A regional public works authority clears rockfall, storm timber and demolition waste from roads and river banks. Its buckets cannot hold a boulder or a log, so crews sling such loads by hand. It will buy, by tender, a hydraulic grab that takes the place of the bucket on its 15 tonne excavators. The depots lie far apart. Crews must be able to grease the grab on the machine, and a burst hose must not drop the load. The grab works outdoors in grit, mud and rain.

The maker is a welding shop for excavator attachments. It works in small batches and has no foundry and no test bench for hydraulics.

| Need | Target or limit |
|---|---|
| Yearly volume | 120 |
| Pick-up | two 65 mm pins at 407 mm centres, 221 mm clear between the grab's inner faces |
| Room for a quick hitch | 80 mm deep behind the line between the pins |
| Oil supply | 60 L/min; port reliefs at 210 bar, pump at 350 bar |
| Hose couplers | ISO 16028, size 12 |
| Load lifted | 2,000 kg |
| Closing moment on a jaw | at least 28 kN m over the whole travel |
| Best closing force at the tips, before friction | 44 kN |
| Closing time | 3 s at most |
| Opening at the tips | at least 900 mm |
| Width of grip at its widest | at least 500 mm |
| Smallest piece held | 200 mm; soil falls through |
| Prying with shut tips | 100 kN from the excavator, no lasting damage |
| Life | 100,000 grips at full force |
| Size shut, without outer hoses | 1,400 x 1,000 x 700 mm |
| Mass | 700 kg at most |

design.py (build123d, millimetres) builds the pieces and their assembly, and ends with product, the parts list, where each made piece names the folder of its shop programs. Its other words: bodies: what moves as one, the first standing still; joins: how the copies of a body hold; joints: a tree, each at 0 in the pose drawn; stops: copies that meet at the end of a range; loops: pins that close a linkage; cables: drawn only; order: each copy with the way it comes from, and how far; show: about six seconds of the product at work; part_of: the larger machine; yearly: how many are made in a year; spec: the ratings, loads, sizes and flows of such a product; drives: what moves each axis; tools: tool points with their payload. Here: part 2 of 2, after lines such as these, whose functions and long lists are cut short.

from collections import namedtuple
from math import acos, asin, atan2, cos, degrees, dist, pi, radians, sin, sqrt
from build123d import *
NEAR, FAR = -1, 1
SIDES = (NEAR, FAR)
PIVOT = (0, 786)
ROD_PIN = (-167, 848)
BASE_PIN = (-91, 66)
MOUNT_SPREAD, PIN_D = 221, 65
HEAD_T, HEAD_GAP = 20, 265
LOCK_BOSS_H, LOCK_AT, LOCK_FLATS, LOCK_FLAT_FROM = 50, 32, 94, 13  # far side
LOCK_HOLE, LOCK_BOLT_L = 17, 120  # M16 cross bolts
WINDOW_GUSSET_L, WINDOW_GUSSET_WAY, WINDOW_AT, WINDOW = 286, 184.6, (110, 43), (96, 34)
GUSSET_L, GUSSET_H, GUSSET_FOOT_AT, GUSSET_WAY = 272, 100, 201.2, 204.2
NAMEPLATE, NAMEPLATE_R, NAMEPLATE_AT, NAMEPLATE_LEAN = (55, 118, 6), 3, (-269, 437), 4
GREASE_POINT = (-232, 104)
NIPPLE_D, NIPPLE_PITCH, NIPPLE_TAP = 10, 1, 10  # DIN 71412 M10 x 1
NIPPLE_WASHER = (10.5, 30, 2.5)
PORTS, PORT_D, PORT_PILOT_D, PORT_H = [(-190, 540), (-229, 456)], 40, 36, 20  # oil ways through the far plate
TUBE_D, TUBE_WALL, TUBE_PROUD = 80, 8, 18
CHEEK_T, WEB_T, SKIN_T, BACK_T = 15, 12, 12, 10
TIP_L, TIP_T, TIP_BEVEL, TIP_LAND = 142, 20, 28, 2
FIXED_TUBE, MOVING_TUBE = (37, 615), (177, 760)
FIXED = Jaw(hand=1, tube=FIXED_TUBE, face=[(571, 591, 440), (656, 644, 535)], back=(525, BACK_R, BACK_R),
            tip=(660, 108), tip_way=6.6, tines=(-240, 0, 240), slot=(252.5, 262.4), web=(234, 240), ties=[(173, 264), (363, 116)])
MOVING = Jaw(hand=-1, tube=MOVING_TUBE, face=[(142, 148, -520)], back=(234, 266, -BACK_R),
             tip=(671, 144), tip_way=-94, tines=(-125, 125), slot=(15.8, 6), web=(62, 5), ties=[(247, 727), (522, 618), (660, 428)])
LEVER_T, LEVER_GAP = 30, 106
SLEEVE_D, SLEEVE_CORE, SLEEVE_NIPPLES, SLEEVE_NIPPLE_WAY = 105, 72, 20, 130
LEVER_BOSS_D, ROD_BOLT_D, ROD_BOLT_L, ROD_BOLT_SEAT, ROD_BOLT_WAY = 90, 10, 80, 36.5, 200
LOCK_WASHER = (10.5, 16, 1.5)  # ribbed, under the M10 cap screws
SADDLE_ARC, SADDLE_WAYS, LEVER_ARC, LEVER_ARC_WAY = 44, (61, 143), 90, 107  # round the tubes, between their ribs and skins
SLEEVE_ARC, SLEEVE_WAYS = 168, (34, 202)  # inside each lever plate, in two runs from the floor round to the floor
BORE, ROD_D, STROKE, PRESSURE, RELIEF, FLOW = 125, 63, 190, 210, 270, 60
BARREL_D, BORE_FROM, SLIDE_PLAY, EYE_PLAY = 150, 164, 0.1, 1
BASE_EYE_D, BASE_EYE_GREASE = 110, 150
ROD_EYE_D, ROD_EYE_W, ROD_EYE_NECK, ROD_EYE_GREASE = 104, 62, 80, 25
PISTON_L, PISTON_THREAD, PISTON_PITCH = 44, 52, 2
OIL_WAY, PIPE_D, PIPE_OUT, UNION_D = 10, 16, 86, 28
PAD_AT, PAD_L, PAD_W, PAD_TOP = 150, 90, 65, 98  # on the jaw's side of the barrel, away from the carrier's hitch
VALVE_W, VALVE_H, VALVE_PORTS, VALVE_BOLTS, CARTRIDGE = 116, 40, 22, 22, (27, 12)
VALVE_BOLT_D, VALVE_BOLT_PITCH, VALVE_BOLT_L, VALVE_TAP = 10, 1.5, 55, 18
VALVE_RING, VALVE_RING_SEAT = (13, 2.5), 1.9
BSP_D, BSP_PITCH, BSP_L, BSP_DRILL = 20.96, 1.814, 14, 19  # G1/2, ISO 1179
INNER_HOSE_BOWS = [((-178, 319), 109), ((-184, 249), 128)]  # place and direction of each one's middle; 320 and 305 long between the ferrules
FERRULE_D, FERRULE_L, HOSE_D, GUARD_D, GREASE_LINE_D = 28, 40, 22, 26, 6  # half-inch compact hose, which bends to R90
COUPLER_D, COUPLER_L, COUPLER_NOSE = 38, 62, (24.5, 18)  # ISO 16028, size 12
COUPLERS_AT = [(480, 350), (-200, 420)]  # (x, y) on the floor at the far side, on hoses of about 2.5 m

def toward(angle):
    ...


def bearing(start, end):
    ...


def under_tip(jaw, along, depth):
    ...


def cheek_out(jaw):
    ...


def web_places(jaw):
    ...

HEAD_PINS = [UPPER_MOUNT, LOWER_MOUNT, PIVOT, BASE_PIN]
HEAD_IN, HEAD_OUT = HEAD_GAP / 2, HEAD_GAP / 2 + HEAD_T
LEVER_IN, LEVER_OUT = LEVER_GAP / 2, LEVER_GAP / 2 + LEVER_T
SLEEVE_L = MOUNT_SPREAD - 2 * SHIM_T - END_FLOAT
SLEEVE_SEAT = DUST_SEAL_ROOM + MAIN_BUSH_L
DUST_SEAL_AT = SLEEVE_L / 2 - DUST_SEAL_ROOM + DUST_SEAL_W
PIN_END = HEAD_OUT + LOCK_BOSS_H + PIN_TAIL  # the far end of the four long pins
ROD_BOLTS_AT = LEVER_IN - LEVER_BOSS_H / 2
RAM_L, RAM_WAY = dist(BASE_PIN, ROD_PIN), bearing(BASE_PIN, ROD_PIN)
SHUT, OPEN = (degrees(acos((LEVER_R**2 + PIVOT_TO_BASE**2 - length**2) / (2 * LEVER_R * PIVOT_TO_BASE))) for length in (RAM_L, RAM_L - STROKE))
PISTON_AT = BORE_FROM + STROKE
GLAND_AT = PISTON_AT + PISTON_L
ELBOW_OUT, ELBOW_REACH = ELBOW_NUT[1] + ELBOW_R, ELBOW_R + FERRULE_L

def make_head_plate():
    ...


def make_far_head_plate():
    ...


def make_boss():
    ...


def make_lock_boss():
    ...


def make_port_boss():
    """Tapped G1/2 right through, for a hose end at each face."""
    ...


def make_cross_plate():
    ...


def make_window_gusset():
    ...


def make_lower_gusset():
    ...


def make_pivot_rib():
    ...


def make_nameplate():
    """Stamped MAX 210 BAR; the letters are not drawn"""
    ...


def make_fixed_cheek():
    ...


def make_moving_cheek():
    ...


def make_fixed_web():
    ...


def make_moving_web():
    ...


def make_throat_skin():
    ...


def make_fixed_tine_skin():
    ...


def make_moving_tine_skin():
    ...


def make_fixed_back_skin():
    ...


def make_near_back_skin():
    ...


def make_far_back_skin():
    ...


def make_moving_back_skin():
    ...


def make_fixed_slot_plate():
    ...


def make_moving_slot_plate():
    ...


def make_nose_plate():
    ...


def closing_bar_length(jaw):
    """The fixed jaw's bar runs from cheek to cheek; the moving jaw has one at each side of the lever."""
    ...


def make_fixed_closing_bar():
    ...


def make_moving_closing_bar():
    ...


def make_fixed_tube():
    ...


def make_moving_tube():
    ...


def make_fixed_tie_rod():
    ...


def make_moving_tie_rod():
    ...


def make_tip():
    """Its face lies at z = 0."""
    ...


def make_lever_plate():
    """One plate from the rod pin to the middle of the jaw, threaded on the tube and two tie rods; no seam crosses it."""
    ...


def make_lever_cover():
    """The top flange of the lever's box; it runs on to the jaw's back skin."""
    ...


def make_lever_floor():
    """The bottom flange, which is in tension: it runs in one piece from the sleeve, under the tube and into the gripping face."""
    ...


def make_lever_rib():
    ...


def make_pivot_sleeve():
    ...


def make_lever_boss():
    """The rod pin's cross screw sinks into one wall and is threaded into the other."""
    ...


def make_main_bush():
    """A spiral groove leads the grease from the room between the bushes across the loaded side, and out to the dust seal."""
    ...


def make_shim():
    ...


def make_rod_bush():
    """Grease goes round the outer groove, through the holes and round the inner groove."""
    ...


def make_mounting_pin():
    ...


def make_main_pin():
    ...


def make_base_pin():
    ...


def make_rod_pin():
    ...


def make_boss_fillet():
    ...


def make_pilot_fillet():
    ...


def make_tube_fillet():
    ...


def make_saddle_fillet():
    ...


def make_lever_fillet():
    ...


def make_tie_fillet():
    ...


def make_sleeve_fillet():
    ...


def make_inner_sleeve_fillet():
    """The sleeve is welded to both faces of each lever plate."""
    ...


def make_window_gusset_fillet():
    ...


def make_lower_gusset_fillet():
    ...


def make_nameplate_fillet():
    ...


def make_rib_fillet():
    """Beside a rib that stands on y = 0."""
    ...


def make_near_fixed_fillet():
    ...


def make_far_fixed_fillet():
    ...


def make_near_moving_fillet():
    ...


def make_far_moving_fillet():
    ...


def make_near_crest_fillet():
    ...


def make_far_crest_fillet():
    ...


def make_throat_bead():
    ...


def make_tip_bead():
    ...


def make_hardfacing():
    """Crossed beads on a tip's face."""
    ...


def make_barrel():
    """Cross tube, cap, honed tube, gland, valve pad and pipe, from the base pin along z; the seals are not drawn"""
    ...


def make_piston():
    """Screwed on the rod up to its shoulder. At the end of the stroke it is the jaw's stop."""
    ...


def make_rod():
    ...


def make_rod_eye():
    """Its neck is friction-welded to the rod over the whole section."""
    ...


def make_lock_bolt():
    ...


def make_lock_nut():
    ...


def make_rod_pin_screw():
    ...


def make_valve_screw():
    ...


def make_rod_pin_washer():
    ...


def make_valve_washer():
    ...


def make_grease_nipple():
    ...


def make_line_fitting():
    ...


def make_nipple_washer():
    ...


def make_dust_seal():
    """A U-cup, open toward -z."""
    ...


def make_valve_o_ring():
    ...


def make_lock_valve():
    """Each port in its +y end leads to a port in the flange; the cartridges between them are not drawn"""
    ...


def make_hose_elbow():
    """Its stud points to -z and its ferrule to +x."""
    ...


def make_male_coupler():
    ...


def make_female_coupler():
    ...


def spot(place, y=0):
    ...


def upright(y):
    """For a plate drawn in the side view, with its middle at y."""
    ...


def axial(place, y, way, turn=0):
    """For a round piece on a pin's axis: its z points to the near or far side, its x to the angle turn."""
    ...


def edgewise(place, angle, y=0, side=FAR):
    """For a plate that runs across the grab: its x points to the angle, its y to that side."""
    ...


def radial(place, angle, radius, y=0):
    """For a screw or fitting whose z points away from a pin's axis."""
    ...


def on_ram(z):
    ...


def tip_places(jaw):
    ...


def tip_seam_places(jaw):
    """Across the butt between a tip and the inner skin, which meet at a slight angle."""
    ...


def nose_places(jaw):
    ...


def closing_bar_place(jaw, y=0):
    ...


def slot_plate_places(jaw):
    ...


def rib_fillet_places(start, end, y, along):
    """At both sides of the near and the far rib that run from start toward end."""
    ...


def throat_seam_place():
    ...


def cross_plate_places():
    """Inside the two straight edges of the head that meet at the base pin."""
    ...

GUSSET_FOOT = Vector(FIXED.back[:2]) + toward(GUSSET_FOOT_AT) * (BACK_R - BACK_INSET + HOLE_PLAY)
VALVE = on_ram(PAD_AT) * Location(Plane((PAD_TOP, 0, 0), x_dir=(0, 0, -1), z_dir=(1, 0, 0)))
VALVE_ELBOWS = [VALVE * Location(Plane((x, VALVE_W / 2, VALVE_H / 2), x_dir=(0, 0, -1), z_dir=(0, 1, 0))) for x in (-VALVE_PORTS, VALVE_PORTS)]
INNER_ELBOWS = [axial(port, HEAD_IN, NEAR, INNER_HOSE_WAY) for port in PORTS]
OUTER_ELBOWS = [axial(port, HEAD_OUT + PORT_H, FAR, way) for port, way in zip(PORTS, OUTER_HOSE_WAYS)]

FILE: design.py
RIB_FILLETS = rib_fillet_places(FIXED_TUBE, PIVOT, HEAD_OUT, TUBE_D / 2) + rib_fillet_places(MOVING_TUBE, PIVOT, LEVER_OUT, TUBE_D / 2)
COUPLERS = [Location(Plane((x, y, COUPLER_D / 2), x_dir=(0, 1, 0), z_dir=(1, 0, 0))) for x, y in COUPLERS_AT]
LINE_FITTINGS = [axial(GREASE_POINT, -HEAD_IN, FAR), radial(BASE_PIN, RAM_WAY - 90 + BASE_EYE_GREASE, BASE_EYE_D / 2)]
LOCK_Y = HEAD_OUT + LOCK_AT

if __name__ == "__main__":
    plain_boss, lock_boss, tip, mounting_pin, main_bush = make_boss(), make_lock_boss(), make_tip(), make_mounting_pin(), make_main_bush()
    nipple, elbow, hardfacing = make_grease_nipple(), make_hose_elbow(), make_hardfacing()
    assembly = Compound(children=[
        upright(-HEAD_IN - HEAD_T / 2) * make_head_plate(),  # Head plate-1
        upright(HEAD_IN + HEAD_T / 2) * make_far_head_plate(),  # Far head plate-1
        *[axial(pin, -HEAD_OUT, NEAR) * plain_boss for pin in HEAD_PINS],  # Boss
        *[axial(pin, HEAD_OUT, FAR) * lock_boss for pin in HEAD_PINS],  # Lock boss
        *[axial(port, HEAD_OUT, FAR) * make_port_boss() for port in PORTS],  # Port boss
        *[place * make_cross_plate() for place in cross_plate_places()],  # Cross plate
        *[edgewise(FIXED_TUBE, WINDOW_GUSSET_WAY, side * HEAD_OUT, side) * make_window_gusset() for side in SIDES],  # Window gusset
        *[edgewise(GUSSET_FOOT, GUSSET_WAY, side * HEAD_OUT, side) * make_lower_gusset() for side in SIDES],  # Lower gusset
        *[edgewise(FIXED_TUBE, bearing(FIXED_TUBE, PIVOT), side * HEAD_OUT, side) * make_pivot_rib() for side in SIDES],  # Pivot rib
        axial(NAMEPLATE_AT, -HEAD_OUT - NAMEPLATE[2] / 2, NEAR, NAMEPLATE_LEAN) * make_nameplate(),  # Nameplate-1

        axial(FIXED_TUBE, 0, NEAR) * make_fixed_tube(),  # Fixed tube-1
        *[axial(place, 0, NEAR) * make_fixed_tie_rod() for place in FIXED.ties],  # Fixed tie rod
        *[upright(side * (cheek_out(FIXED) - CHEEK_T / 2)) * make_fixed_cheek() for side in SIDES],  # Fixed cheek
        *[upright(y) * make_fixed_web() for y in web_places(FIXED)],  # Fixed web
        *[place * make_fixed_slot_plate() for place in slot_plate_places(FIXED)],  # Fixed slot plate
        closing_bar_place(FIXED) * make_fixed_closing_bar(),  # Fixed closing bar-1
        upright(0) * make_throat_skin(),  # Throat skin-1
        upright(0) * make_fixed_tine_skin(),  # Fixed tine skin-1
        upright(0) * make_fixed_back_skin(),  # Fixed back skin-1
        upright(0) * make_near_back_skin(),  # Near back skin-1
        upright(0) * make_far_back_skin(),  # Far back skin-1

        axial(MOVING_TUBE, 0, NEAR) * make_moving_tube(),  # Moving tube-1
        *[axial(place, 0, NEAR) * make_moving_tie_rod() for place in MOVING.ties],  # Moving tie rod
        *[upright(side * (cheek_out(MOVING) - CHEEK_T / 2)) * make_moving_cheek() for side in SIDES],  # Moving cheek
        *[upright(y) * make_moving_web() for y in web_places(MOVING)],  # Moving web
        *[place * make_moving_slot_plate() for place in slot_plate_places(MOVING)],  # Moving slot plate
        *[closing_bar_place(MOVING, side * (LEVER_OUT + closing_bar_length(MOVING) / 2)) * make_moving_closing_bar() for side in SIDES],  # Moving closing bar
        upright(0) * make_moving_tine_skin(),  # Moving tine skin-1
        upright(0) * make_moving_back_skin(),  # Moving back skin-1
        *[place * make_nose_plate() for jaw in (FIXED, MOVING) for place in nose_places(jaw)],  # Nose plate
        *[place * tip for jaw in (FIXED, MOVING) for place in tip_places(jaw)],  # Tip

        *[upright(side * (LEVER_IN + LEVER_T / 2)) * make_lever_plate() for side in SIDES],  # Lever plate
        upright(0) * make_lever_cover(),  # Lever cover-1
        upright(0) * make_lever_floor(),  # Lever floor-1
        *[edgewise(PIVOT, bearing(PIVOT, MOVING_TUBE), side * LEVER_OUT, side) * make_lever_rib() for side in SIDES],  # Lever rib
        *[axial(ROD_PIN, side * ROD_BOLTS_AT, NEAR, ROD_BOLT_WAY) * make_lever_boss() for side in SIDES],  # Lever boss
        axial(PIVOT, 0, NEAR) * make_pivot_sleeve(),  # Pivot sleeve-1
        *[axial(pin, side * (SLEEVE_L / 2 - SLEEVE_SEAT), side) * main_bush for pin in HEAD_PINS[2:] for side in SIDES],  # Main bush
        *[axial(pin, side * DUST_SEAL_AT, -side) * make_dust_seal() for pin in HEAD_PINS[2:] for side in SIDES],  # Dust seal
        *[axial(pin, side * MOUNT_SPREAD / 2, -side) * make_shim() for pin in HEAD_PINS[2:] for side in SIDES],  # Shim

        *[axial(pin, PIN_END, NEAR) * mounting_pin for pin in HEAD_PINS[:2]],  # Mounting pin
        axial(PIVOT, PIN_END, NEAR) * make_main_pin(),  # Main pin-1
        axial(BASE_PIN, PIN_END, NEAR) * make_base_pin(),  # Base pin-1
        axial(ROD_PIN, 0, NEAR, ROD_BOLT_WAY) * make_rod_pin(),  # Rod pin-1
        *[radial(pin, 180, LOCK_FLATS / 2, LOCK_Y) * make_lock_bolt() for pin in HEAD_PINS],  # Lock bolt
        *[radial(pin, 0, LOCK_FLATS / 2, LOCK_Y) * make_lock_nut() for pin in HEAD_PINS],  # Lock nut
        *[radial(ROD_PIN, ROD_BOLT_WAY, ROD_BOLT_SEAT, side * ROD_BOLTS_AT) * make_rod_pin_washer() for side in SIDES],  # Rod pin washer
        *[radial(ROD_PIN, ROD_BOLT_WAY, ROD_BOLT_SEAT + LOCK_WASHER[2], side * ROD_BOLTS_AT) * make_rod_pin_screw() for side in SIDES],  # Rod pin screw

        on_ram(0) * make_barrel(),  # Barrel-1
        on_ram(PISTON_AT) * make_piston(),  # Piston-1
        on_ram(PISTON_AT) * make_rod(),  # Rod-1
        axial(ROD_PIN, 0, NEAR, RAM_WAY - 90) * make_rod_eye(),  # Rod eye-1
        axial(ROD_PIN, 0, NEAR, RAM_WAY - 90 + ROD_EYE_GREASE) * make_rod_bush(),  # Rod bush-1
        VALVE * make_lock_valve(),  # Lock valve-1
        *[VALVE * Pos(end * VALVE_PORTS, 0, VALVE_RING_SEAT / 2) * make_valve_o_ring() for end in (-1, 1)],  # Valve O-ring
        *[VALVE * Pos(0, end * VALVE_BOLTS, VALVE_H) * make_valve_washer() for end in (-1, 1)],  # Valve washer
        *[VALVE * Pos(0, end * VALVE_BOLTS, VALVE_H + LOCK_WASHER[2]) * make_valve_screw() for end in (-1, 1)],  # Valve screw
        *[place * elbow for place in VALVE_ELBOWS + INNER_ELBOWS + OUTER_ELBOWS],  # Hose elbow

        axial(GREASE_POINT, -HEAD_OUT, NEAR) * make_nipple_washer(),  # Nipple washer-1
        axial(GREASE_POINT, -HEAD_OUT - NIPPLE_WASHER[2], NEAR) * nipple,  # Grease nipple-1
        *[radial(PIVOT, SLEEVE_NIPPLE_WAY, SLEEVE_D / 2, side * SLEEVE_NIPPLES) * nipple for side in SIDES],  # Grease nipple
        radial(ROD_PIN, RAM_WAY - 90 + ROD_EYE_GREASE, ROD_EYE_D / 2) * nipple,  # Grease nipple-4
        *[place * make_line_fitting() for place in LINE_FITTINGS],  # Line fitting
        COUPLERS[0] * make_male_coupler(),  # Male coupler-1
        COUPLERS[1] * make_female_coupler(),  # Female coupler-1

        *[axial(pin, side * HEAD_OUT, side) * make_boss_fillet() for side in SIDES for pin in HEAD_PINS],  # Boss fillet
        *[axial(pin, side * HEAD_IN, -side) * make_pilot_fillet() for side in SIDES for pin in HEAD_PINS],  # Pilot fillet
        *[axial(jaw.tube, side * cheek_out(jaw), side) * make_tube_fillet() for jaw in (FIXED, MOVING) for side in SIDES],  # Tube fillet
        *[axial(FIXED_TUBE, side * HEAD_OUT, side, way) * make_saddle_fillet() for side in SIDES for way in SADDLE_WAYS],  # Saddle fillet
        *[axial(MOVING_TUBE, side * LEVER_OUT, side, LEVER_ARC_WAY) * make_lever_fillet() for side in SIDES],  # Lever fillet
        *[axial(tie, side * cheek_out(jaw), side) * make_tie_fillet() for jaw in (FIXED, MOVING) for side in SIDES for tie in jaw.ties],  # Tie fillet
        *[axial(PIVOT, side * LEVER_OUT, side) * make_sleeve_fillet() for side in SIDES],  # Sleeve fillet
        *[axial(PIVOT, side * LEVER_IN, -side, way) * make_inner_sleeve_fillet() for side in SIDES for way in SLEEVE_WAYS],  # Inner sleeve fillet
        *[axial(FIXED_TUBE, side * HEAD_OUT, side, WINDOW_GUSSET_WAY) * make_window_gusset_fillet() for side in SIDES],  # Window gusset fillet
        *[axial(GUSSET_FOOT, side * HEAD_OUT, side, GUSSET_WAY) * make_lower_gusset_fillet() for side in SIDES],  # Lower gusset fillet
        *[place * make_rib_fillet() for place in RIB_FILLETS],  # Rib fillet
        axial(NAMEPLATE_AT, -HEAD_OUT, NEAR, NAMEPLATE_LEAN) * make_nameplate_fillet(),  # Nameplate fillet-1
        upright(-cheek_out(FIXED)) * make_near_fixed_fillet(),  # Near fixed fillet-1
        upright(cheek_out(FIXED)) * make_far_fixed_fillet(),  # Far fixed fillet-1
        upright(-cheek_out(MOVING)) * make_near_moving_fillet(),  # Near moving fillet-1
        upright(cheek_out(MOVING)) * make_far_moving_fillet(),  # Far moving fillet-1
        upright(CHEEK_T - cheek_out(MOVING)) * make_near_crest_fillet(),  # Near crest fillet-1
        upright(cheek_out(MOVING) - CHEEK_T) * make_far_crest_fillet(),  # Far crest fillet-1
        throat_seam_place() * make_throat_bead(),  # Throat bead-1
        *[place * make_tip_bead() for jaw in (FIXED, MOVING) for place in tip_seam_places(jaw)],  # Tip bead
        *[place * hardfacing for jaw in (FIXED, MOVING) for place in tip_places(jaw)],  # Hardfacing
    ])


# ---------------------------------------------------------------- Product
S355, WEAR_PLATE, PIN_STEEL = "structural steel S355", "wear steel 450 HB", "alloy steel 42CrMo4"
YELLOW = "#d9a912 paint"
ACROSS, UP = Vector(0, 1, 0), Vector(0, 0, 1)
ALONG_RAM, OFF_BARREL = spot(toward(RAM_WAY)), spot(toward(RAM_WAY - 90))
PISTON_AREA = pi * BORE**2 / 4
PUSH, RAM_SPEED = round(PRESSURE / 10 * PISTON_AREA, -3), round(FLOW * 1e6 / 60 / PISTON_AREA)
PAYLOAD, JAW_MOMENT, TIP_FORCE = 2000, 28000, 44000  # kg; N m at least over the whole stroke; N at most, in mid-stroke
TIP_EDGE, FIXED_TIP_EDGE = (tuple(under_tip(jaw, TIP_L, TIP_T)) for jaw in (MOVING, FIXED))
CYLINDER = (f"welded double-acting cylinder {BORE}/{ROD_D} x {STROKE}, 350 bar, tested, with cross tube, valve pad, "
            f"piston screwed M{PISTON_THREAD} x {PISTON_PITCH} and friction-welded eye")
BEADS = ["Boss fillet", "Pilot fillet", "Tube fillet", "Saddle fillet", "Lever fillet", "Tie fillet", "Sleeve fillet", "Inner sleeve fillet",
         "Window gusset fillet", "Lower gusset fillet", "Rib fillet", "Nameplate fillet",
         "Near fixed fillet", "Far fixed fillet", "Near moving fillet", "Far moving fillet", "Near crest fillet", "Far crest fillet", "Throat bead", "Tip bead"]


def made(names, material, finish):
    return {name: {"folder": name.lower().replace(" ", "_"), "material": material, "finish": finish} for name in names}


def thread(male, diameter, pitch, start, end):
    return {"male": male, "d": diameter, "pitch": pitch, "from": start, "to": end}


def grease_thread(way, diameter):
    return thread(False, NIPPLE_D, NIPPLE_PITCH, way * diameter / 2, way * (diameter / 2 - NIPPLE_TAP))


def fitting(name, *threads):
    return {"bought": name, "material": "mild steel S235", "finish": "zinc steel", "threads": list(threads)}


def of_cylinder(material, finish, grams, *threads):
    return {"bought": CYLINDER, "material": material, "finish": finish, "grams": grams, "threads": list(threads)}


def copies(name, *numbers):
    return [f"{name}-{number}" for number in numbers]


def welds(firsts, seconds):
    """MAG seams between each of the first copies and each of the second. Butts are veed out at fit-up and filled right through.
    Only the beads that stand out on the finished grab are drawn"""
    return [[first, second, "weld"] for first in firsts for second in seconds]


def paired(firsts, seconds, kind="weld"):
    return [[first, second, kind] for first, second in zip(firsts, seconds)]


def laid(beads, *joined):
    """The beads are shared out evenly, in their order, among the copies of each list."""
    return [[bead, row[count * len(row) // len(beads)], "weld"] for row in joined for count, bead in enumerate(beads)]


def put(names, way=None, travel=0):
    step = {"put": [names] if isinstance(names, str) else names}
    return step if way is None else {**step, "from": way, "travel": travel}


def from_both_sides(names, travel):
    """The first half of the copies from the near side, the second from the far side."""
    half = len(names) // 2
    return [put(names[:half], -ACROSS, travel), put(names[half:], ACROSS, travel)]


def jaw_welds(name, skins, backs, first_tine):
    """The seams of one jaw's box; backs names each tine's back skin. The webs are welded inside before these go on,
    and to them from outside or through the sides, which the cheeks close last."""
    jaw = FIXED if name == "Fixed" else MOVING
    count = len(jaw.tines)
    tube, cheeks, webs = [f"{name} tube-1"], copies(f"{name} cheek", 1, 2), copies(f"{name} web", *range(1, 2 * count - 1))
    ties, sides = copies(f"{name} tie rod", *range(1, len(jaw.ties) + 1)), [cheeks[0], *webs, cheeks[1]]
    seams = welds(cheeks, tube + ties + skins) + welds(webs, ties[1:] + skins[-1:]) + welds(tube, sorted(set(backs)))
    for tine, back in enumerate(backs):
        tip = copies("Tip", first_tine + tine)
        seams += welds([*tip, back, *copies("Nose plate", first_tine + tine)], sides[2 * tine:2 * tine + 2]) + welds(tip, skins[-1:])
        seams += welds(copies("Tip bead", first_tine + tine), tip + skins[-1:]) + welds(copies("Hardfacing", first_tine + tine), tip)
    for slot in range(count - 1):
        seams += welds(copies(f"{name} slot plate", slot + 1), webs[2 * slot:2 * slot + 2] + skins[-1:] + sorted(set(backs[slot:slot + 2])))
    return seams


def hose_point(body, place, offset=(0, 0, 0), way=(0, 0, 1)):
    """A point of a hose and its direction, given on a fitting."""
    start = (place * Pos(offset)).position
    return [body, start, (place * Pos(offset) * Pos(way)).position - start]


def ferrule(body, elbow, way=1):
    """Where a hose leaves (1) or enters (-1) an elbow."""
    return hose_point(body, elbow, (ELBOW_REACH, 0, ELBOW_OUT), (way, 0, 0))


PAIR, FOUR, EIGHT = (1, 2), (1, 2, 3, 4), range(1, 9)
HEAD_PLATES, LEVER_PLATES = ["Head plate-1", "Far head plate-1"], copies("Lever plate", *PAIR)
HEAD_BOSSES = copies("Boss", *FOUR) + copies("Lock boss", *FOUR)
FIXED_BACKS = ["Near back skin-1", "Fixed back skin-1", "Far back skin-1"]
FIXED_CHEEKS, MOVING_CHEEKS = copies("Fixed cheek", *PAIR), copies("Moving cheek", *PAIR)
FIXED_TIE_FILLETS, MOVING_TIE_FILLETS = copies("Tie fillet", *FOUR), copies("Tie fillet", *range(5, 11))
FIXED_FILLETS, MOVING_FILLETS, CREST_FILLETS = ([f"{side} {name} fillet-1" for side in ("Near", "Far")] for name in ("fixed", "moving", "crest"))

fixed_jaw_steps = [
    put("Fixed tube-1"),
    *from_both_sides(HEAD_PLATES, 200),
    put("Fixed closing bar-1", spot(toward(18)), 40),
    put("Throat skin-1", spot(toward(17)), 200),
    put("Fixed tine skin-1", spot(toward(45)), 200),
    put(copies("Fixed web", *FOUR), spot(toward(260)), 200),
    put(copies("Fixed tie rod", *PAIR), -ACROSS, 600),
    put(copies("Fixed slot plate", *PAIR), -UP, 150),
    put(FIXED_BACKS, spot(toward(236)), 800),
    put("Cross plate-1", spot(toward(243)), 60),
    put("Cross plate-2", spot(toward(294)), 60),
    *from_both_sides(HEAD_BOSSES, 60),  # each pair is tacked on a dummy pin
    *from_both_sides(copies("Boss fillet", *EIGHT), 60),
    put(copies("Pilot fillet", *FOUR), ACROSS, 30),
    put(copies("Pilot fillet", 5, 6, 7, 8), -ACROSS, 30),
    put(copies("Port boss", *PAIR), ACROSS, 30),
    *[step for name in ("Window gusset", "Lower gusset", "Pivot rib") for step in from_both_sides(copies(name, *PAIR), 160)],
    *[step for name in ("Window gusset fillet", "Lower gusset fillet") for step in from_both_sides(copies(name, *PAIR), 160)],
    *[step for name in ("Rib fillet", "Saddle fillet") for step in from_both_sides(copies(name, *FOUR), 160)],
    put("Nameplate-1", -ACROSS, 30),
    put("Nameplate fillet-1", -ACROSS, 30),
    *from_both_sides(FIXED_CHEEKS, 50),
    *from_both_sides(copies("Tube fillet", *PAIR), 30),
    *from_both_sides(FIXED_TIE_FILLETS, 30),
    *from_both_sides(FIXED_FILLETS, 30),
    put(copies("Nose plate", 1, 2, 3), spot(toward(-29)), 60),
    put(copies("Tip", 1, 2, 3), spot(toward(50)), 80),
    put("Throat bead-1", spot(toward(50)), 30),
    put(copies("Tip bead", 1, 2, 3) + copies("Hardfacing", 1, 2, 3), UP, 30),
]
moving_jaw_steps = [
    put("Moving tube-1"),
    *from_both_sides(LEVER_PLATES, 150),
    put("Pivot sleeve-1", -ACROSS, 250),
    *from_both_sides(copies("Sleeve fillet", *PAIR), 40),
    *[put(copies("Inner sleeve fillet", run, run + 2), spot(toward(way)), 150) for run, way in zip(PAIR, SLEEVE_WAYS)],
    put(copies("Lever boss", *PAIR), spot(toward(160)), 120),  # tacked on a dummy pin through both plates
    put("Lever floor-1", spot(toward(265)), 60),
    put(copies("Moving closing bar", *PAIR), spot(toward(250)), 40),
    put("Moving tine skin-1", spot(toward(250)), 200),
    put(copies("Moving web", *PAIR), spot(toward(30)), 200),
    put(copies("Moving tie rod", 1, 2, 3), -ACROSS, 400),
    put("Moving slot plate-1", spot(toward(13)), 150),
    put("Moving back skin-1", spot(toward(35)), 300),
    put("Lever cover-1", spot(toward(110)), 120),
    *from_both_sides(copies("Lever rib", *PAIR), 120),
    *from_both_sides(copies("Rib fillet", 5, 6, 7, 8), 120),
    *from_both_sides(copies("Lever fillet", *PAIR), 120),
    *from_both_sides(MOVING_CHEEKS, 50),
    *from_both_sides(copies("Tube fillet", 3, 4), 30),
    *from_both_sides(MOVING_TIE_FILLETS, 30),
    *from_both_sides(MOVING_FILLETS, 30),
    put(CREST_FILLETS, spot(toward(35)), 60),
    put(copies("Nose plate", 4, 5), spot(toward(-58)), 60),
    put(copies("Tip", 4, 5), spot(toward(222)), 80),
    put(copies("Tip bead", 4, 5) + copies("Hardfacing", 4, 5), spot(toward(180)), 30),
    *from_both_sides(copies("Main bush", *PAIR), 100),
    *from_both_sides(copies("Dust seal", *PAIR), 30),
    put(copies("Grease nipple", 2, 3), spot(toward(SLEEVE_NIPPLE_WAY)), 30),
]
cylinder_steps = [
    put(["Barrel-1", "Piston-1", "Rod-1", "Rod eye-1"]),
    *from_both_sides(copies("Main bush", 3, 4), 100),
    *from_both_sides(copies("Dust seal", 3, 4), 30),
    put("Line fitting-2", spot(toward(RAM_WAY - 90 + BASE_EYE_GREASE)), 30),
    put("Rod bush-1", -ACROSS, 90),
    put("Grease nipple-4", spot(toward(RAM_WAY - 90 + ROD_EYE_GREASE)), 30),
    put(copies("Valve O-ring", *PAIR), OFF_BARREL, 20),
    put("Lock valve-1", OFF_BARREL, 30),
    put(copies("Valve washer", *PAIR), OFF_BARREL, 20),
    put(copies("Valve screw", *PAIR), OFF_BARREL, 70),
    put(copies("Hose elbow", *PAIR), ACROSS, 30),
]

product = {
    "name": "Five-tine hydraulic excavator grab",
    "yearly": 120,
    "part_of": "excavator",
    "pieces": {
        **made(["Head plate", "Far head plate", "Boss", "Lock boss", "Port boss", "Cross plate", "Window gusset", "Lower gusset", "Pivot rib",
                "Fixed tube", "Fixed tie rod", "Fixed cheek", "Fixed web", "Fixed slot plate", "Fixed closing bar",
                "Fixed back skin", "Near back skin", "Far back skin",
                "Moving tube", "Moving tie rod", "Moving cheek", "Moving web", "Moving slot plate", "Moving back skin", "Moving closing bar",
                "Nose plate", "Lever plate", "Lever floor", "Lever cover", "Lever rib", "Lever boss", "Pivot sleeve"], S355, YELLOW),
        **made(["Throat skin", "Fixed tine skin", "Moving tine skin", "Tip"], WEAR_PLATE, YELLOW),
        **made(["Nameplate"], S355, "#c0281e paint"),
        **made(["Main pin", "Base pin", "Rod pin"], PIN_STEEL, YELLOW),
        **made(["Mounting pin"], PIN_STEEL, "#6f4634 oiled steel"),
        **made(["Main bush"], "phosphor bronze", "bronze"),
        **made(["Rod bush"], "case-hardening steel 16MnCr5", "steel"),
        **made(["Shim"], "stainless steel 304", "stainless steel"),
        **{name: {"bought": "MAG welding wire ISO 14341 G 42 4 3Si1, 1.2 mm, as laid", "material": S355, "finish": YELLOW} for name in BEADS},
        "Hardfacing": {"bought": "hardfacing wire EN 14700 Fe8, 58 HRC, 1.2 mm, as laid with preheat", "material": "hardfacing steel", "finish": YELLOW},
        "Barrel": of_cylinder(S355, YELLOW, 41000, grease_thread(spot(toward(BASE_EYE_GREASE)), BASE_EYE_D),
                              *[thread(False, VALVE_BOLT_D, VALVE_BOLT_PITCH, [PAD_TOP, side * VALVE_BOLTS, PAD_AT],
                                       [PAD_TOP - VALVE_TAP, side * VALVE_BOLTS, PAD_AT]) for side in SIDES]),
        "Piston": of_cylinder("steel C45", "steel", 3500, thread(False, PISTON_THREAD, PISTON_PITCH, [0, 0, PISTON_L], [0, 0, 0])),
        "Rod": of_cylinder(PIN_STEEL, "chrome", 8200, thread(True, PISTON_THREAD, PISTON_PITCH, [0, 0, PISTON_L], [0, 0, 0])),
        "Rod eye": of_cylinder(PIN_STEEL, YELLOW, 2900, grease_thread(toward(ROD_EYE_GREASE), ROD_EYE_D)),
        "Lock bolt": {"bought": f"ISO4017 M16x{LOCK_BOLT_L}"},
        "Lock nut": {"bought": "ISO7040 M16"},
        "Rod pin screw": {"bought": f"ISO4762 M{ROD_BOLT_D}x{ROD_BOLT_L}"},
        "Valve screw": {"bought": f"ISO4762 M{VALVE_BOLT_D}x{VALVE_BOLT_L}"},
        **{name: {"bought": f"ribbed lock washer VS {size}", "material": "spring steel", "finish": "blackened steel"}
           for name, size in (("Rod pin washer", ROD_BOLT_D), ("Valve washer", VALVE_BOLT_D))},
        "Grease nipple": fitting("grease nipple DIN 71412 A M10 x 1", thread(True, NIPPLE_D, NIPPLE_PITCH, [0, 0, 0], [0, 0, -7])),
        "Line fitting": fitting("grease line fitting M10 x 1 for 6 mm tube", thread(True, NIPPLE_D, NIPPLE_PITCH, [0, 0, 0], [0, 0, -7])),
        "Nipple washer": fitting("wide washer ISO 7093 10.5 x 30 x 2.5"),
        "Lock valve": {**fitting(f"double overcentre valve, relief-compensated for closed-centre spools, flanged, G1/2, 350 bar, set to {RELIEF} bar, 90 L/min",
                                 *[thread(False, BSP_D, BSP_PITCH, [x, VALVE_W / 2, VALVE_H / 2], [x, VALVE_W / 2 - BSP_L - 3, VALVE_H / 2])
                                   for x in (-VALVE_PORTS, VALVE_PORTS)]), "grams": 3100},
        "Hose elbow": fitting("swivel hose end 90 degrees, G1/2 stud with captive seal, 350 bar", thread(True, BSP_D, BSP_PITCH, [0, 0, 0], [0, 0, -BSP_L])),
        "Male coupler": fitting("flat-face coupler plug ISO 16028 size 12, 350 bar"),
        "Female coupler": fitting("flat-face coupler socket ISO 16028 size 12, 350 bar"),
        "Dust seal": {"bought": "polyurethane pin seal 65 x 80 x 6", "material": "TPU", "finish": "#2a62b8 rubber"},
        "Valve O-ring": {"bought": "ORING 13x2.5", "material": "rubber NBR"},
    },
    "bodies": {
        "head": ["Head plate-1"],
        "jaw": ["Moving tube-1", *copies("Moving tie rod", 1, 2, 3), "Moving slot plate-1", "Moving tine skin-1", "Moving back skin-1",
                "Lever cover-1", "Lever floor-1", "Pivot sleeve-1", "Rod pin-1", *copies("Grease nipple", 2, 3),
                *copies("Tube fillet", 3, 4), *copies("Rib fillet", 5, 6, 7, 8), *MOVING_FILLETS, *CREST_FILLETS, *MOVING_TIE_FILLETS,
                *copies("Inner sleeve fillet", *FOUR),
                *[copy for name in ("Nose plate", "Tip", "Tip bead", "Hardfacing") for copy in copies(name, 4, 5)],
                *[copy for name in ("Moving cheek", "Moving web", "Moving closing bar", "Lever plate", "Lever rib", "Lever boss", "Sleeve fillet",
                                    "Lever fillet", "Main bush", "Dust seal", "Rod pin washer", "Rod pin screw") for copy in copies(name, *PAIR)]],
        "barrel": ["Barrel-1", "Line fitting-2", "Lock valve-1", *copies("Main bush", 3, 4), *copies("Dust seal", 3, 4),
                   *[copy for name in ("Valve O-ring", "Valve washer", "Valve screw", "Hose elbow") for copy in copies(name, *PAIR)]],
        "rod": ["Rod-1", "Piston-1", "Rod eye-1", "Rod bush-1", "Grease nipple-4"],
    },
    "joins": [
        *jaw_welds("Fixed", ["Throat skin-1", "Fixed tine skin-1"], FIXED_BACKS, 1),
        *welds(["Fixed closing bar-1"], ["Fixed tube-1", "Throat skin-1"]),
        ["Throat skin-1", "Fixed tine skin-1", "weld"],
        *welds(HEAD_PLATES, ["Fixed tube-1", "Fixed back skin-1", "Throat skin-1", "Fixed tine skin-1", *copies("Fixed tie rod", *PAIR),
                             *copies("Cross plate", *PAIR)]),
        *welds(HEAD_PLATES[:1], [*HEAD_BOSSES[:4], "Nameplate-1"]),
        *welds(HEAD_PLATES[1:], [*HEAD_BOSSES[4:], *copies("Port boss", *PAIR)]),
        *[seam for name in ("Fixed slot plate", "Window gusset", "Lower gusset", "Pivot rib") for seam in paired(copies(name, *PAIR), HEAD_PLATES)],
        *welds(["Fixed tube-1"], copies("Window gusset", *PAIR) + copies("Pivot rib", *PAIR)),
        *paired(FIXED_BACKS[::2], HEAD_PLATES),
        *paired(FIXED_BACKS[::2], copies("Lower gusset", *PAIR)),
        *paired(copies("Pivot rib", *PAIR), ["Boss-3", "Lock boss-3"]),

        *jaw_welds("Moving", ["Moving tine skin-1"], copies("Moving back skin", 1, 1), 4),
        *welds(copies("Moving closing bar", *PAIR), ["Moving tube-1", "Moving tine skin-1"]),
        *welds(LEVER_PLATES, ["Moving tube-1", "Moving back skin-1", "Moving tine skin-1", "Pivot sleeve-1", "Lever cover-1", "Lever floor-1",
                              *copies("Moving tie rod", *PAIR)]),
        *[seam for name in ("Moving web", "Lever rib", "Lever boss") for seam in paired(copies(name, *PAIR), LEVER_PLATES)],
        *welds(["Moving tube-1", "Pivot sleeve-1"], [*copies("Lever rib", *PAIR), "Lever floor-1"]),
        ["Lever cover-1", "Moving back skin-1", "weld"],
        ["Lever floor-1", "Moving tine skin-1", "weld"],

        *[seam for name in ("Boss fillet", "Pilot fillet") for seam in laid(copies(name, *EIGHT), HEAD_BOSSES, HEAD_PLATES)],
        *[seam for name in ("Window gusset", "Lower gusset") for seam in laid(copies(f"{name} fillet", *PAIR), copies(name, *PAIR), HEAD_PLATES)],
        *laid(copies("Rib fillet", *EIGHT), copies("Pivot rib", *PAIR) + copies("Lever rib", *PAIR), HEAD_PLATES + LEVER_PLATES),
        *laid(copies("Tube fillet", *FOUR), ["Fixed tube-1", "Moving tube-1"], FIXED_CHEEKS + MOVING_CHEEKS),
        *laid(copies("Saddle fillet", *FOUR), ["Fixed tube-1"], HEAD_PLATES),
        *laid(copies("Lever fillet", *PAIR), ["Moving tube-1"], LEVER_PLATES),
        *laid(copies("Sleeve fillet", *PAIR), ["Pivot sleeve-1"], LEVER_PLATES),
        *laid(copies("Inner sleeve fillet", *FOUR), ["Pivot sleeve-1"], LEVER_PLATES),
        *laid(FIXED_TIE_FILLETS, copies("Fixed tie rod", *PAIR) * 2, FIXED_CHEEKS),
        *laid(MOVING_TIE_FILLETS, copies("Moving tie rod", 1, 2, 3) * 2, MOVING_CHEEKS),
        *laid(FIXED_FILLETS, FIXED_CHEEKS, ["Throat skin-1"], ["Fixed tine skin-1"]),
        *laid(MOVING_FILLETS, MOVING_CHEEKS, ["Moving tine skin-1"]),
        *laid(CREST_FILLETS, MOVING_CHEEKS, ["Moving back skin-1"]),
        *welds(["Nameplate fillet-1"], ["Nameplate-1", "Head plate-1"]),
        *welds(["Throat bead-1"], ["Throat skin-1", "Fixed tine skin-1"]),

        *[fit for name in ("Main bush", "Dust seal") for fit in paired(copies(name, *FOUR), ["Pivot sleeve-1"] * 2 + ["Barrel-1"] * 2, "press")],
        ["Rod bush-1", "Rod eye-1", "press"],
    ],
    "joints": [
        {"name": "jaw", "type": "hinge", "on": "head", "moves": "jaw", "at": spot(PIVOT), "axis": -ACROSS, "range": [0, round(SHUT - OPEN, 2)]},
        {"name": "barrel", "type": "hinge", "on": "head", "moves": "barrel", "at": spot(BASE_PIN), "axis": -ACROSS, "range": [-2.3, 1.6]},
        {"name": "ram", "type": "slide", "on": "barrel", "moves": "rod", "at": on_ram(GLAND_AT).position, "axis": ALONG_RAM, "range": [-STROKE, 0]},
    ],
    "loops": [{"between": ["rod", "jaw"], "at": spot(ROD_PIN), "axis": ACROSS}],
    "stops": [{"joint": "ram", "at": end, "between": ["Piston-1", "Barrel-1"]} for end in (0, -STROKE)],
    # The rating is the push that shuts the jaw; the rod side pulls 192 kN at 109 mm/s
    "drives": [{"joint": "ram", "by": ["Barrel-1", "Piston-1"], "rated": PUSH, "peak": PUSH, "speed": RAM_SPEED, "brake": True}],
    # The load lies on both moving tips, and is given midway between their edges
    "tools": [{"on": "Tip-4", "at": spot(TIP_EDGE), "payload_kg": PAYLOAD}],

    # Supply: the excavator's auxiliary circuit at 60 L/min, with its port reliefs set to 210 bar; there are no electrics.
    # Its spool valve and lockout lever stop the drive. Hoses, fittings, valve and cylinder are rated for the 350 bar of its pump.
    # Shut: female coupler, hose, rear port boss, hose, lock valve, cap end. Open: male coupler, hose, front port boss, hose, lock valve, pipe, rod end.
    # The lock valve is the brake: it traps the oil on both sides of the piston, and relieves at 270 bar when the jaw is pried open,
    # whatever the pressure in the hoses behind it; that oil leaves by the excavator's port relief.
    # Inside the head, valve and hoses stay 95 or more behind the line of the mounting pins, clear of a quick hitch.
    # The port bosses take the pull of the outer hoses, which run outside the head.
    # The thin line greases the base eye. The outer hoses lie loose as shipped; at work they run up to the couplers on the dipper
    "cables": [
        *[{"d": HOSE_D, "finish": "black rubber", "through": [
            ferrule("barrel", start), ["barrel", spot(middle, HEAD_IN - ELBOW_OUT), spot(toward(way))], ferrule("head", end, -1)]}
          for start, (middle, way), end in zip(VALVE_ELBOWS, INNER_HOSE_BOWS, INNER_ELBOWS)],
        {"d": GUARD_D, "finish": "black rubber", "through": [
            ferrule("head", OUTER_ELBOWS[0]),
            ["head", [-270, 235, 190], [-0.5, 0.05, -0.85]], ["head", [-400, 235, 90], [-1, 0, -0.3]], ["head", [-555, 230, 92], [-1, 0, 0.3]],
            ["head", [-675, 230, 180], [-0.55, 0, 0.85]], ["head", [-708, 230, 345], [0.1, 0, 1]], ["head", [-600, 235, 530], [0.8, 0.05, 0.6]],
            ["head", [-300, 275, 590], [1, 0.15, 0.08]], ["head", [40, 320, 610], [1, 0.05, -0.05]],
            ["head", [186, 325, 550], [0.72, 0, -0.7]], ["head", [283, 328, 402], [0.4, 0, -0.9]], ["head", [320, 330, 245], [0.15, 0.03, -1]],
            ["head", [342, 340, 135], [0.3, 0.05, -1]], hose_point("head", COUPLERS[0])]},
        {"d": GUARD_D, "finish": "black rubber", "through": [
            ferrule("head", OUTER_ELBOWS[1]),
            ["head", [-400, 315, 420], [0, 1, -0.35]], ["head", [-310, 430, 330], [0.8, 0.3, -0.55]], ["head", [-110, 450, 160], [0.8, 0.15, -0.6]],
            ["head", [60, 590, 24], [0.3, 0.9, -0.15]], ["head", [70, 860, 14], [-0.2, 1, 0]], ["head", [-170, 1060, 14], [-1, 0, 0]],
            ["head", [-400, 860, 14], [-0.1, -1, 0]], ["head", [-380, 560, 14], [0.2, -1, 0]], hose_point("head", COUPLERS[1])]},
        {"d": GREASE_LINE_D, "finish": "black plastic", "through": [
            hose_point("head", LINE_FITTINGS[0], (0, 0, 18)), ["head", [-228, -45, 118], [0.1, 1, 0.2]],
            hose_point("barrel", LINE_FITTINGS[1], (0, 0, 18), (0, 0, -1))]},
    ],
    "order": [
        *fixed_jaw_steps,
        {"group": "moving jaw", "steps": moving_jaw_steps}, put("@moving jaw", UP, 950),
        put(copies("Shim", *PAIR), spot(toward(120)), 160),
        put("Main pin-1", -ACROSS, 420),
        {"group": "cylinder", "steps": cylinder_steps}, put("@cylinder", spot(toward(132)), 700),  # for service, the mounting pins and hoses come off
        put(copies("Shim", 3, 4), spot(toward(90)), 160),
        put("Base pin-1", -ACROSS, 420),
        put("Rod pin-1", -ACROSS, 200),
        put(copies("Rod pin washer", *PAIR), spot(toward(ROD_BOLT_WAY)), 30),
        put(copies("Rod pin screw", *PAIR), spot(toward(ROD_BOLT_WAY)), 100),
        *[{"put": [elbow], "path": [-ACROSS * (BSP_L + 1), spot(toward(180)) * 350]} for elbow in copies("Hose elbow", 3, 4)],
        put(copies("Hose elbow", 5, 6), ACROSS, 30),
        put(copies("Mounting pin", *PAIR), -ACROSS, 420),
        put(copies("Lock bolt", *FOUR), spot(toward(180)), 125),
        put(copies("Lock nut", *FOUR), spot(toward(0)), 40),
        put("Nipple washer-1", -ACROSS, 20),
        put("Grease nipple-1", -ACROSS, 20),
        put("Line fitting-1", ACROSS, 20),
        put(["Male coupler-1", "Female coupler-1"], UP, 60),
    ],
    "show": [{"move": {"ram": -STROKE}, "seconds": 2}, {"move": {"ram": -50}, "seconds": 2}, {"move": {"ram": -120}, "seconds": 0.8},
             {"move": {"ram": 0}, "seconds": 1.6}],
    "spec": {
        "grams": 600000,
        "work": [{"drive": "ram", "by": "fluid", "out": "jaw", "travel": round(SHUT - OPEN), "newtons": JAW_MOMENT * 1000, "rated": PUSH}],
        "loads": [{"in": "Barrel-1", "bar": RELIEF},
                  *[{"on": tip, "newtons": TIP_FORCE / 2, "way": spot(toward(bearing(PIVOT, TIP_EDGE) + 90))} for tip in copies("Tip", 4, 5)],
                  *[{"on": tip, "newtons": round(TIP_FORCE / 3), "way": spot(toward(bearing(PIVOT, FIXED_TIP_EDGE) - 90))} for tip in copies("Tip", 1, 2, 3)]],
        "flows": [{"of": "hydraulic oil", "bar": PRESSURE, "in": (elbow * Pos(ELBOW_REACH - 2, 0, ELBOW_OUT)).position, "out": room.position, "bore": 8}
                  for elbow, room in zip(VALVE_ELBOWS, (on_ram(GLAND_AT + OIL_WAY / 2) * Pos(BORE / 2 - 2, 0), on_ram(BORE_FROM + STROKE / 2)))],
    },
}
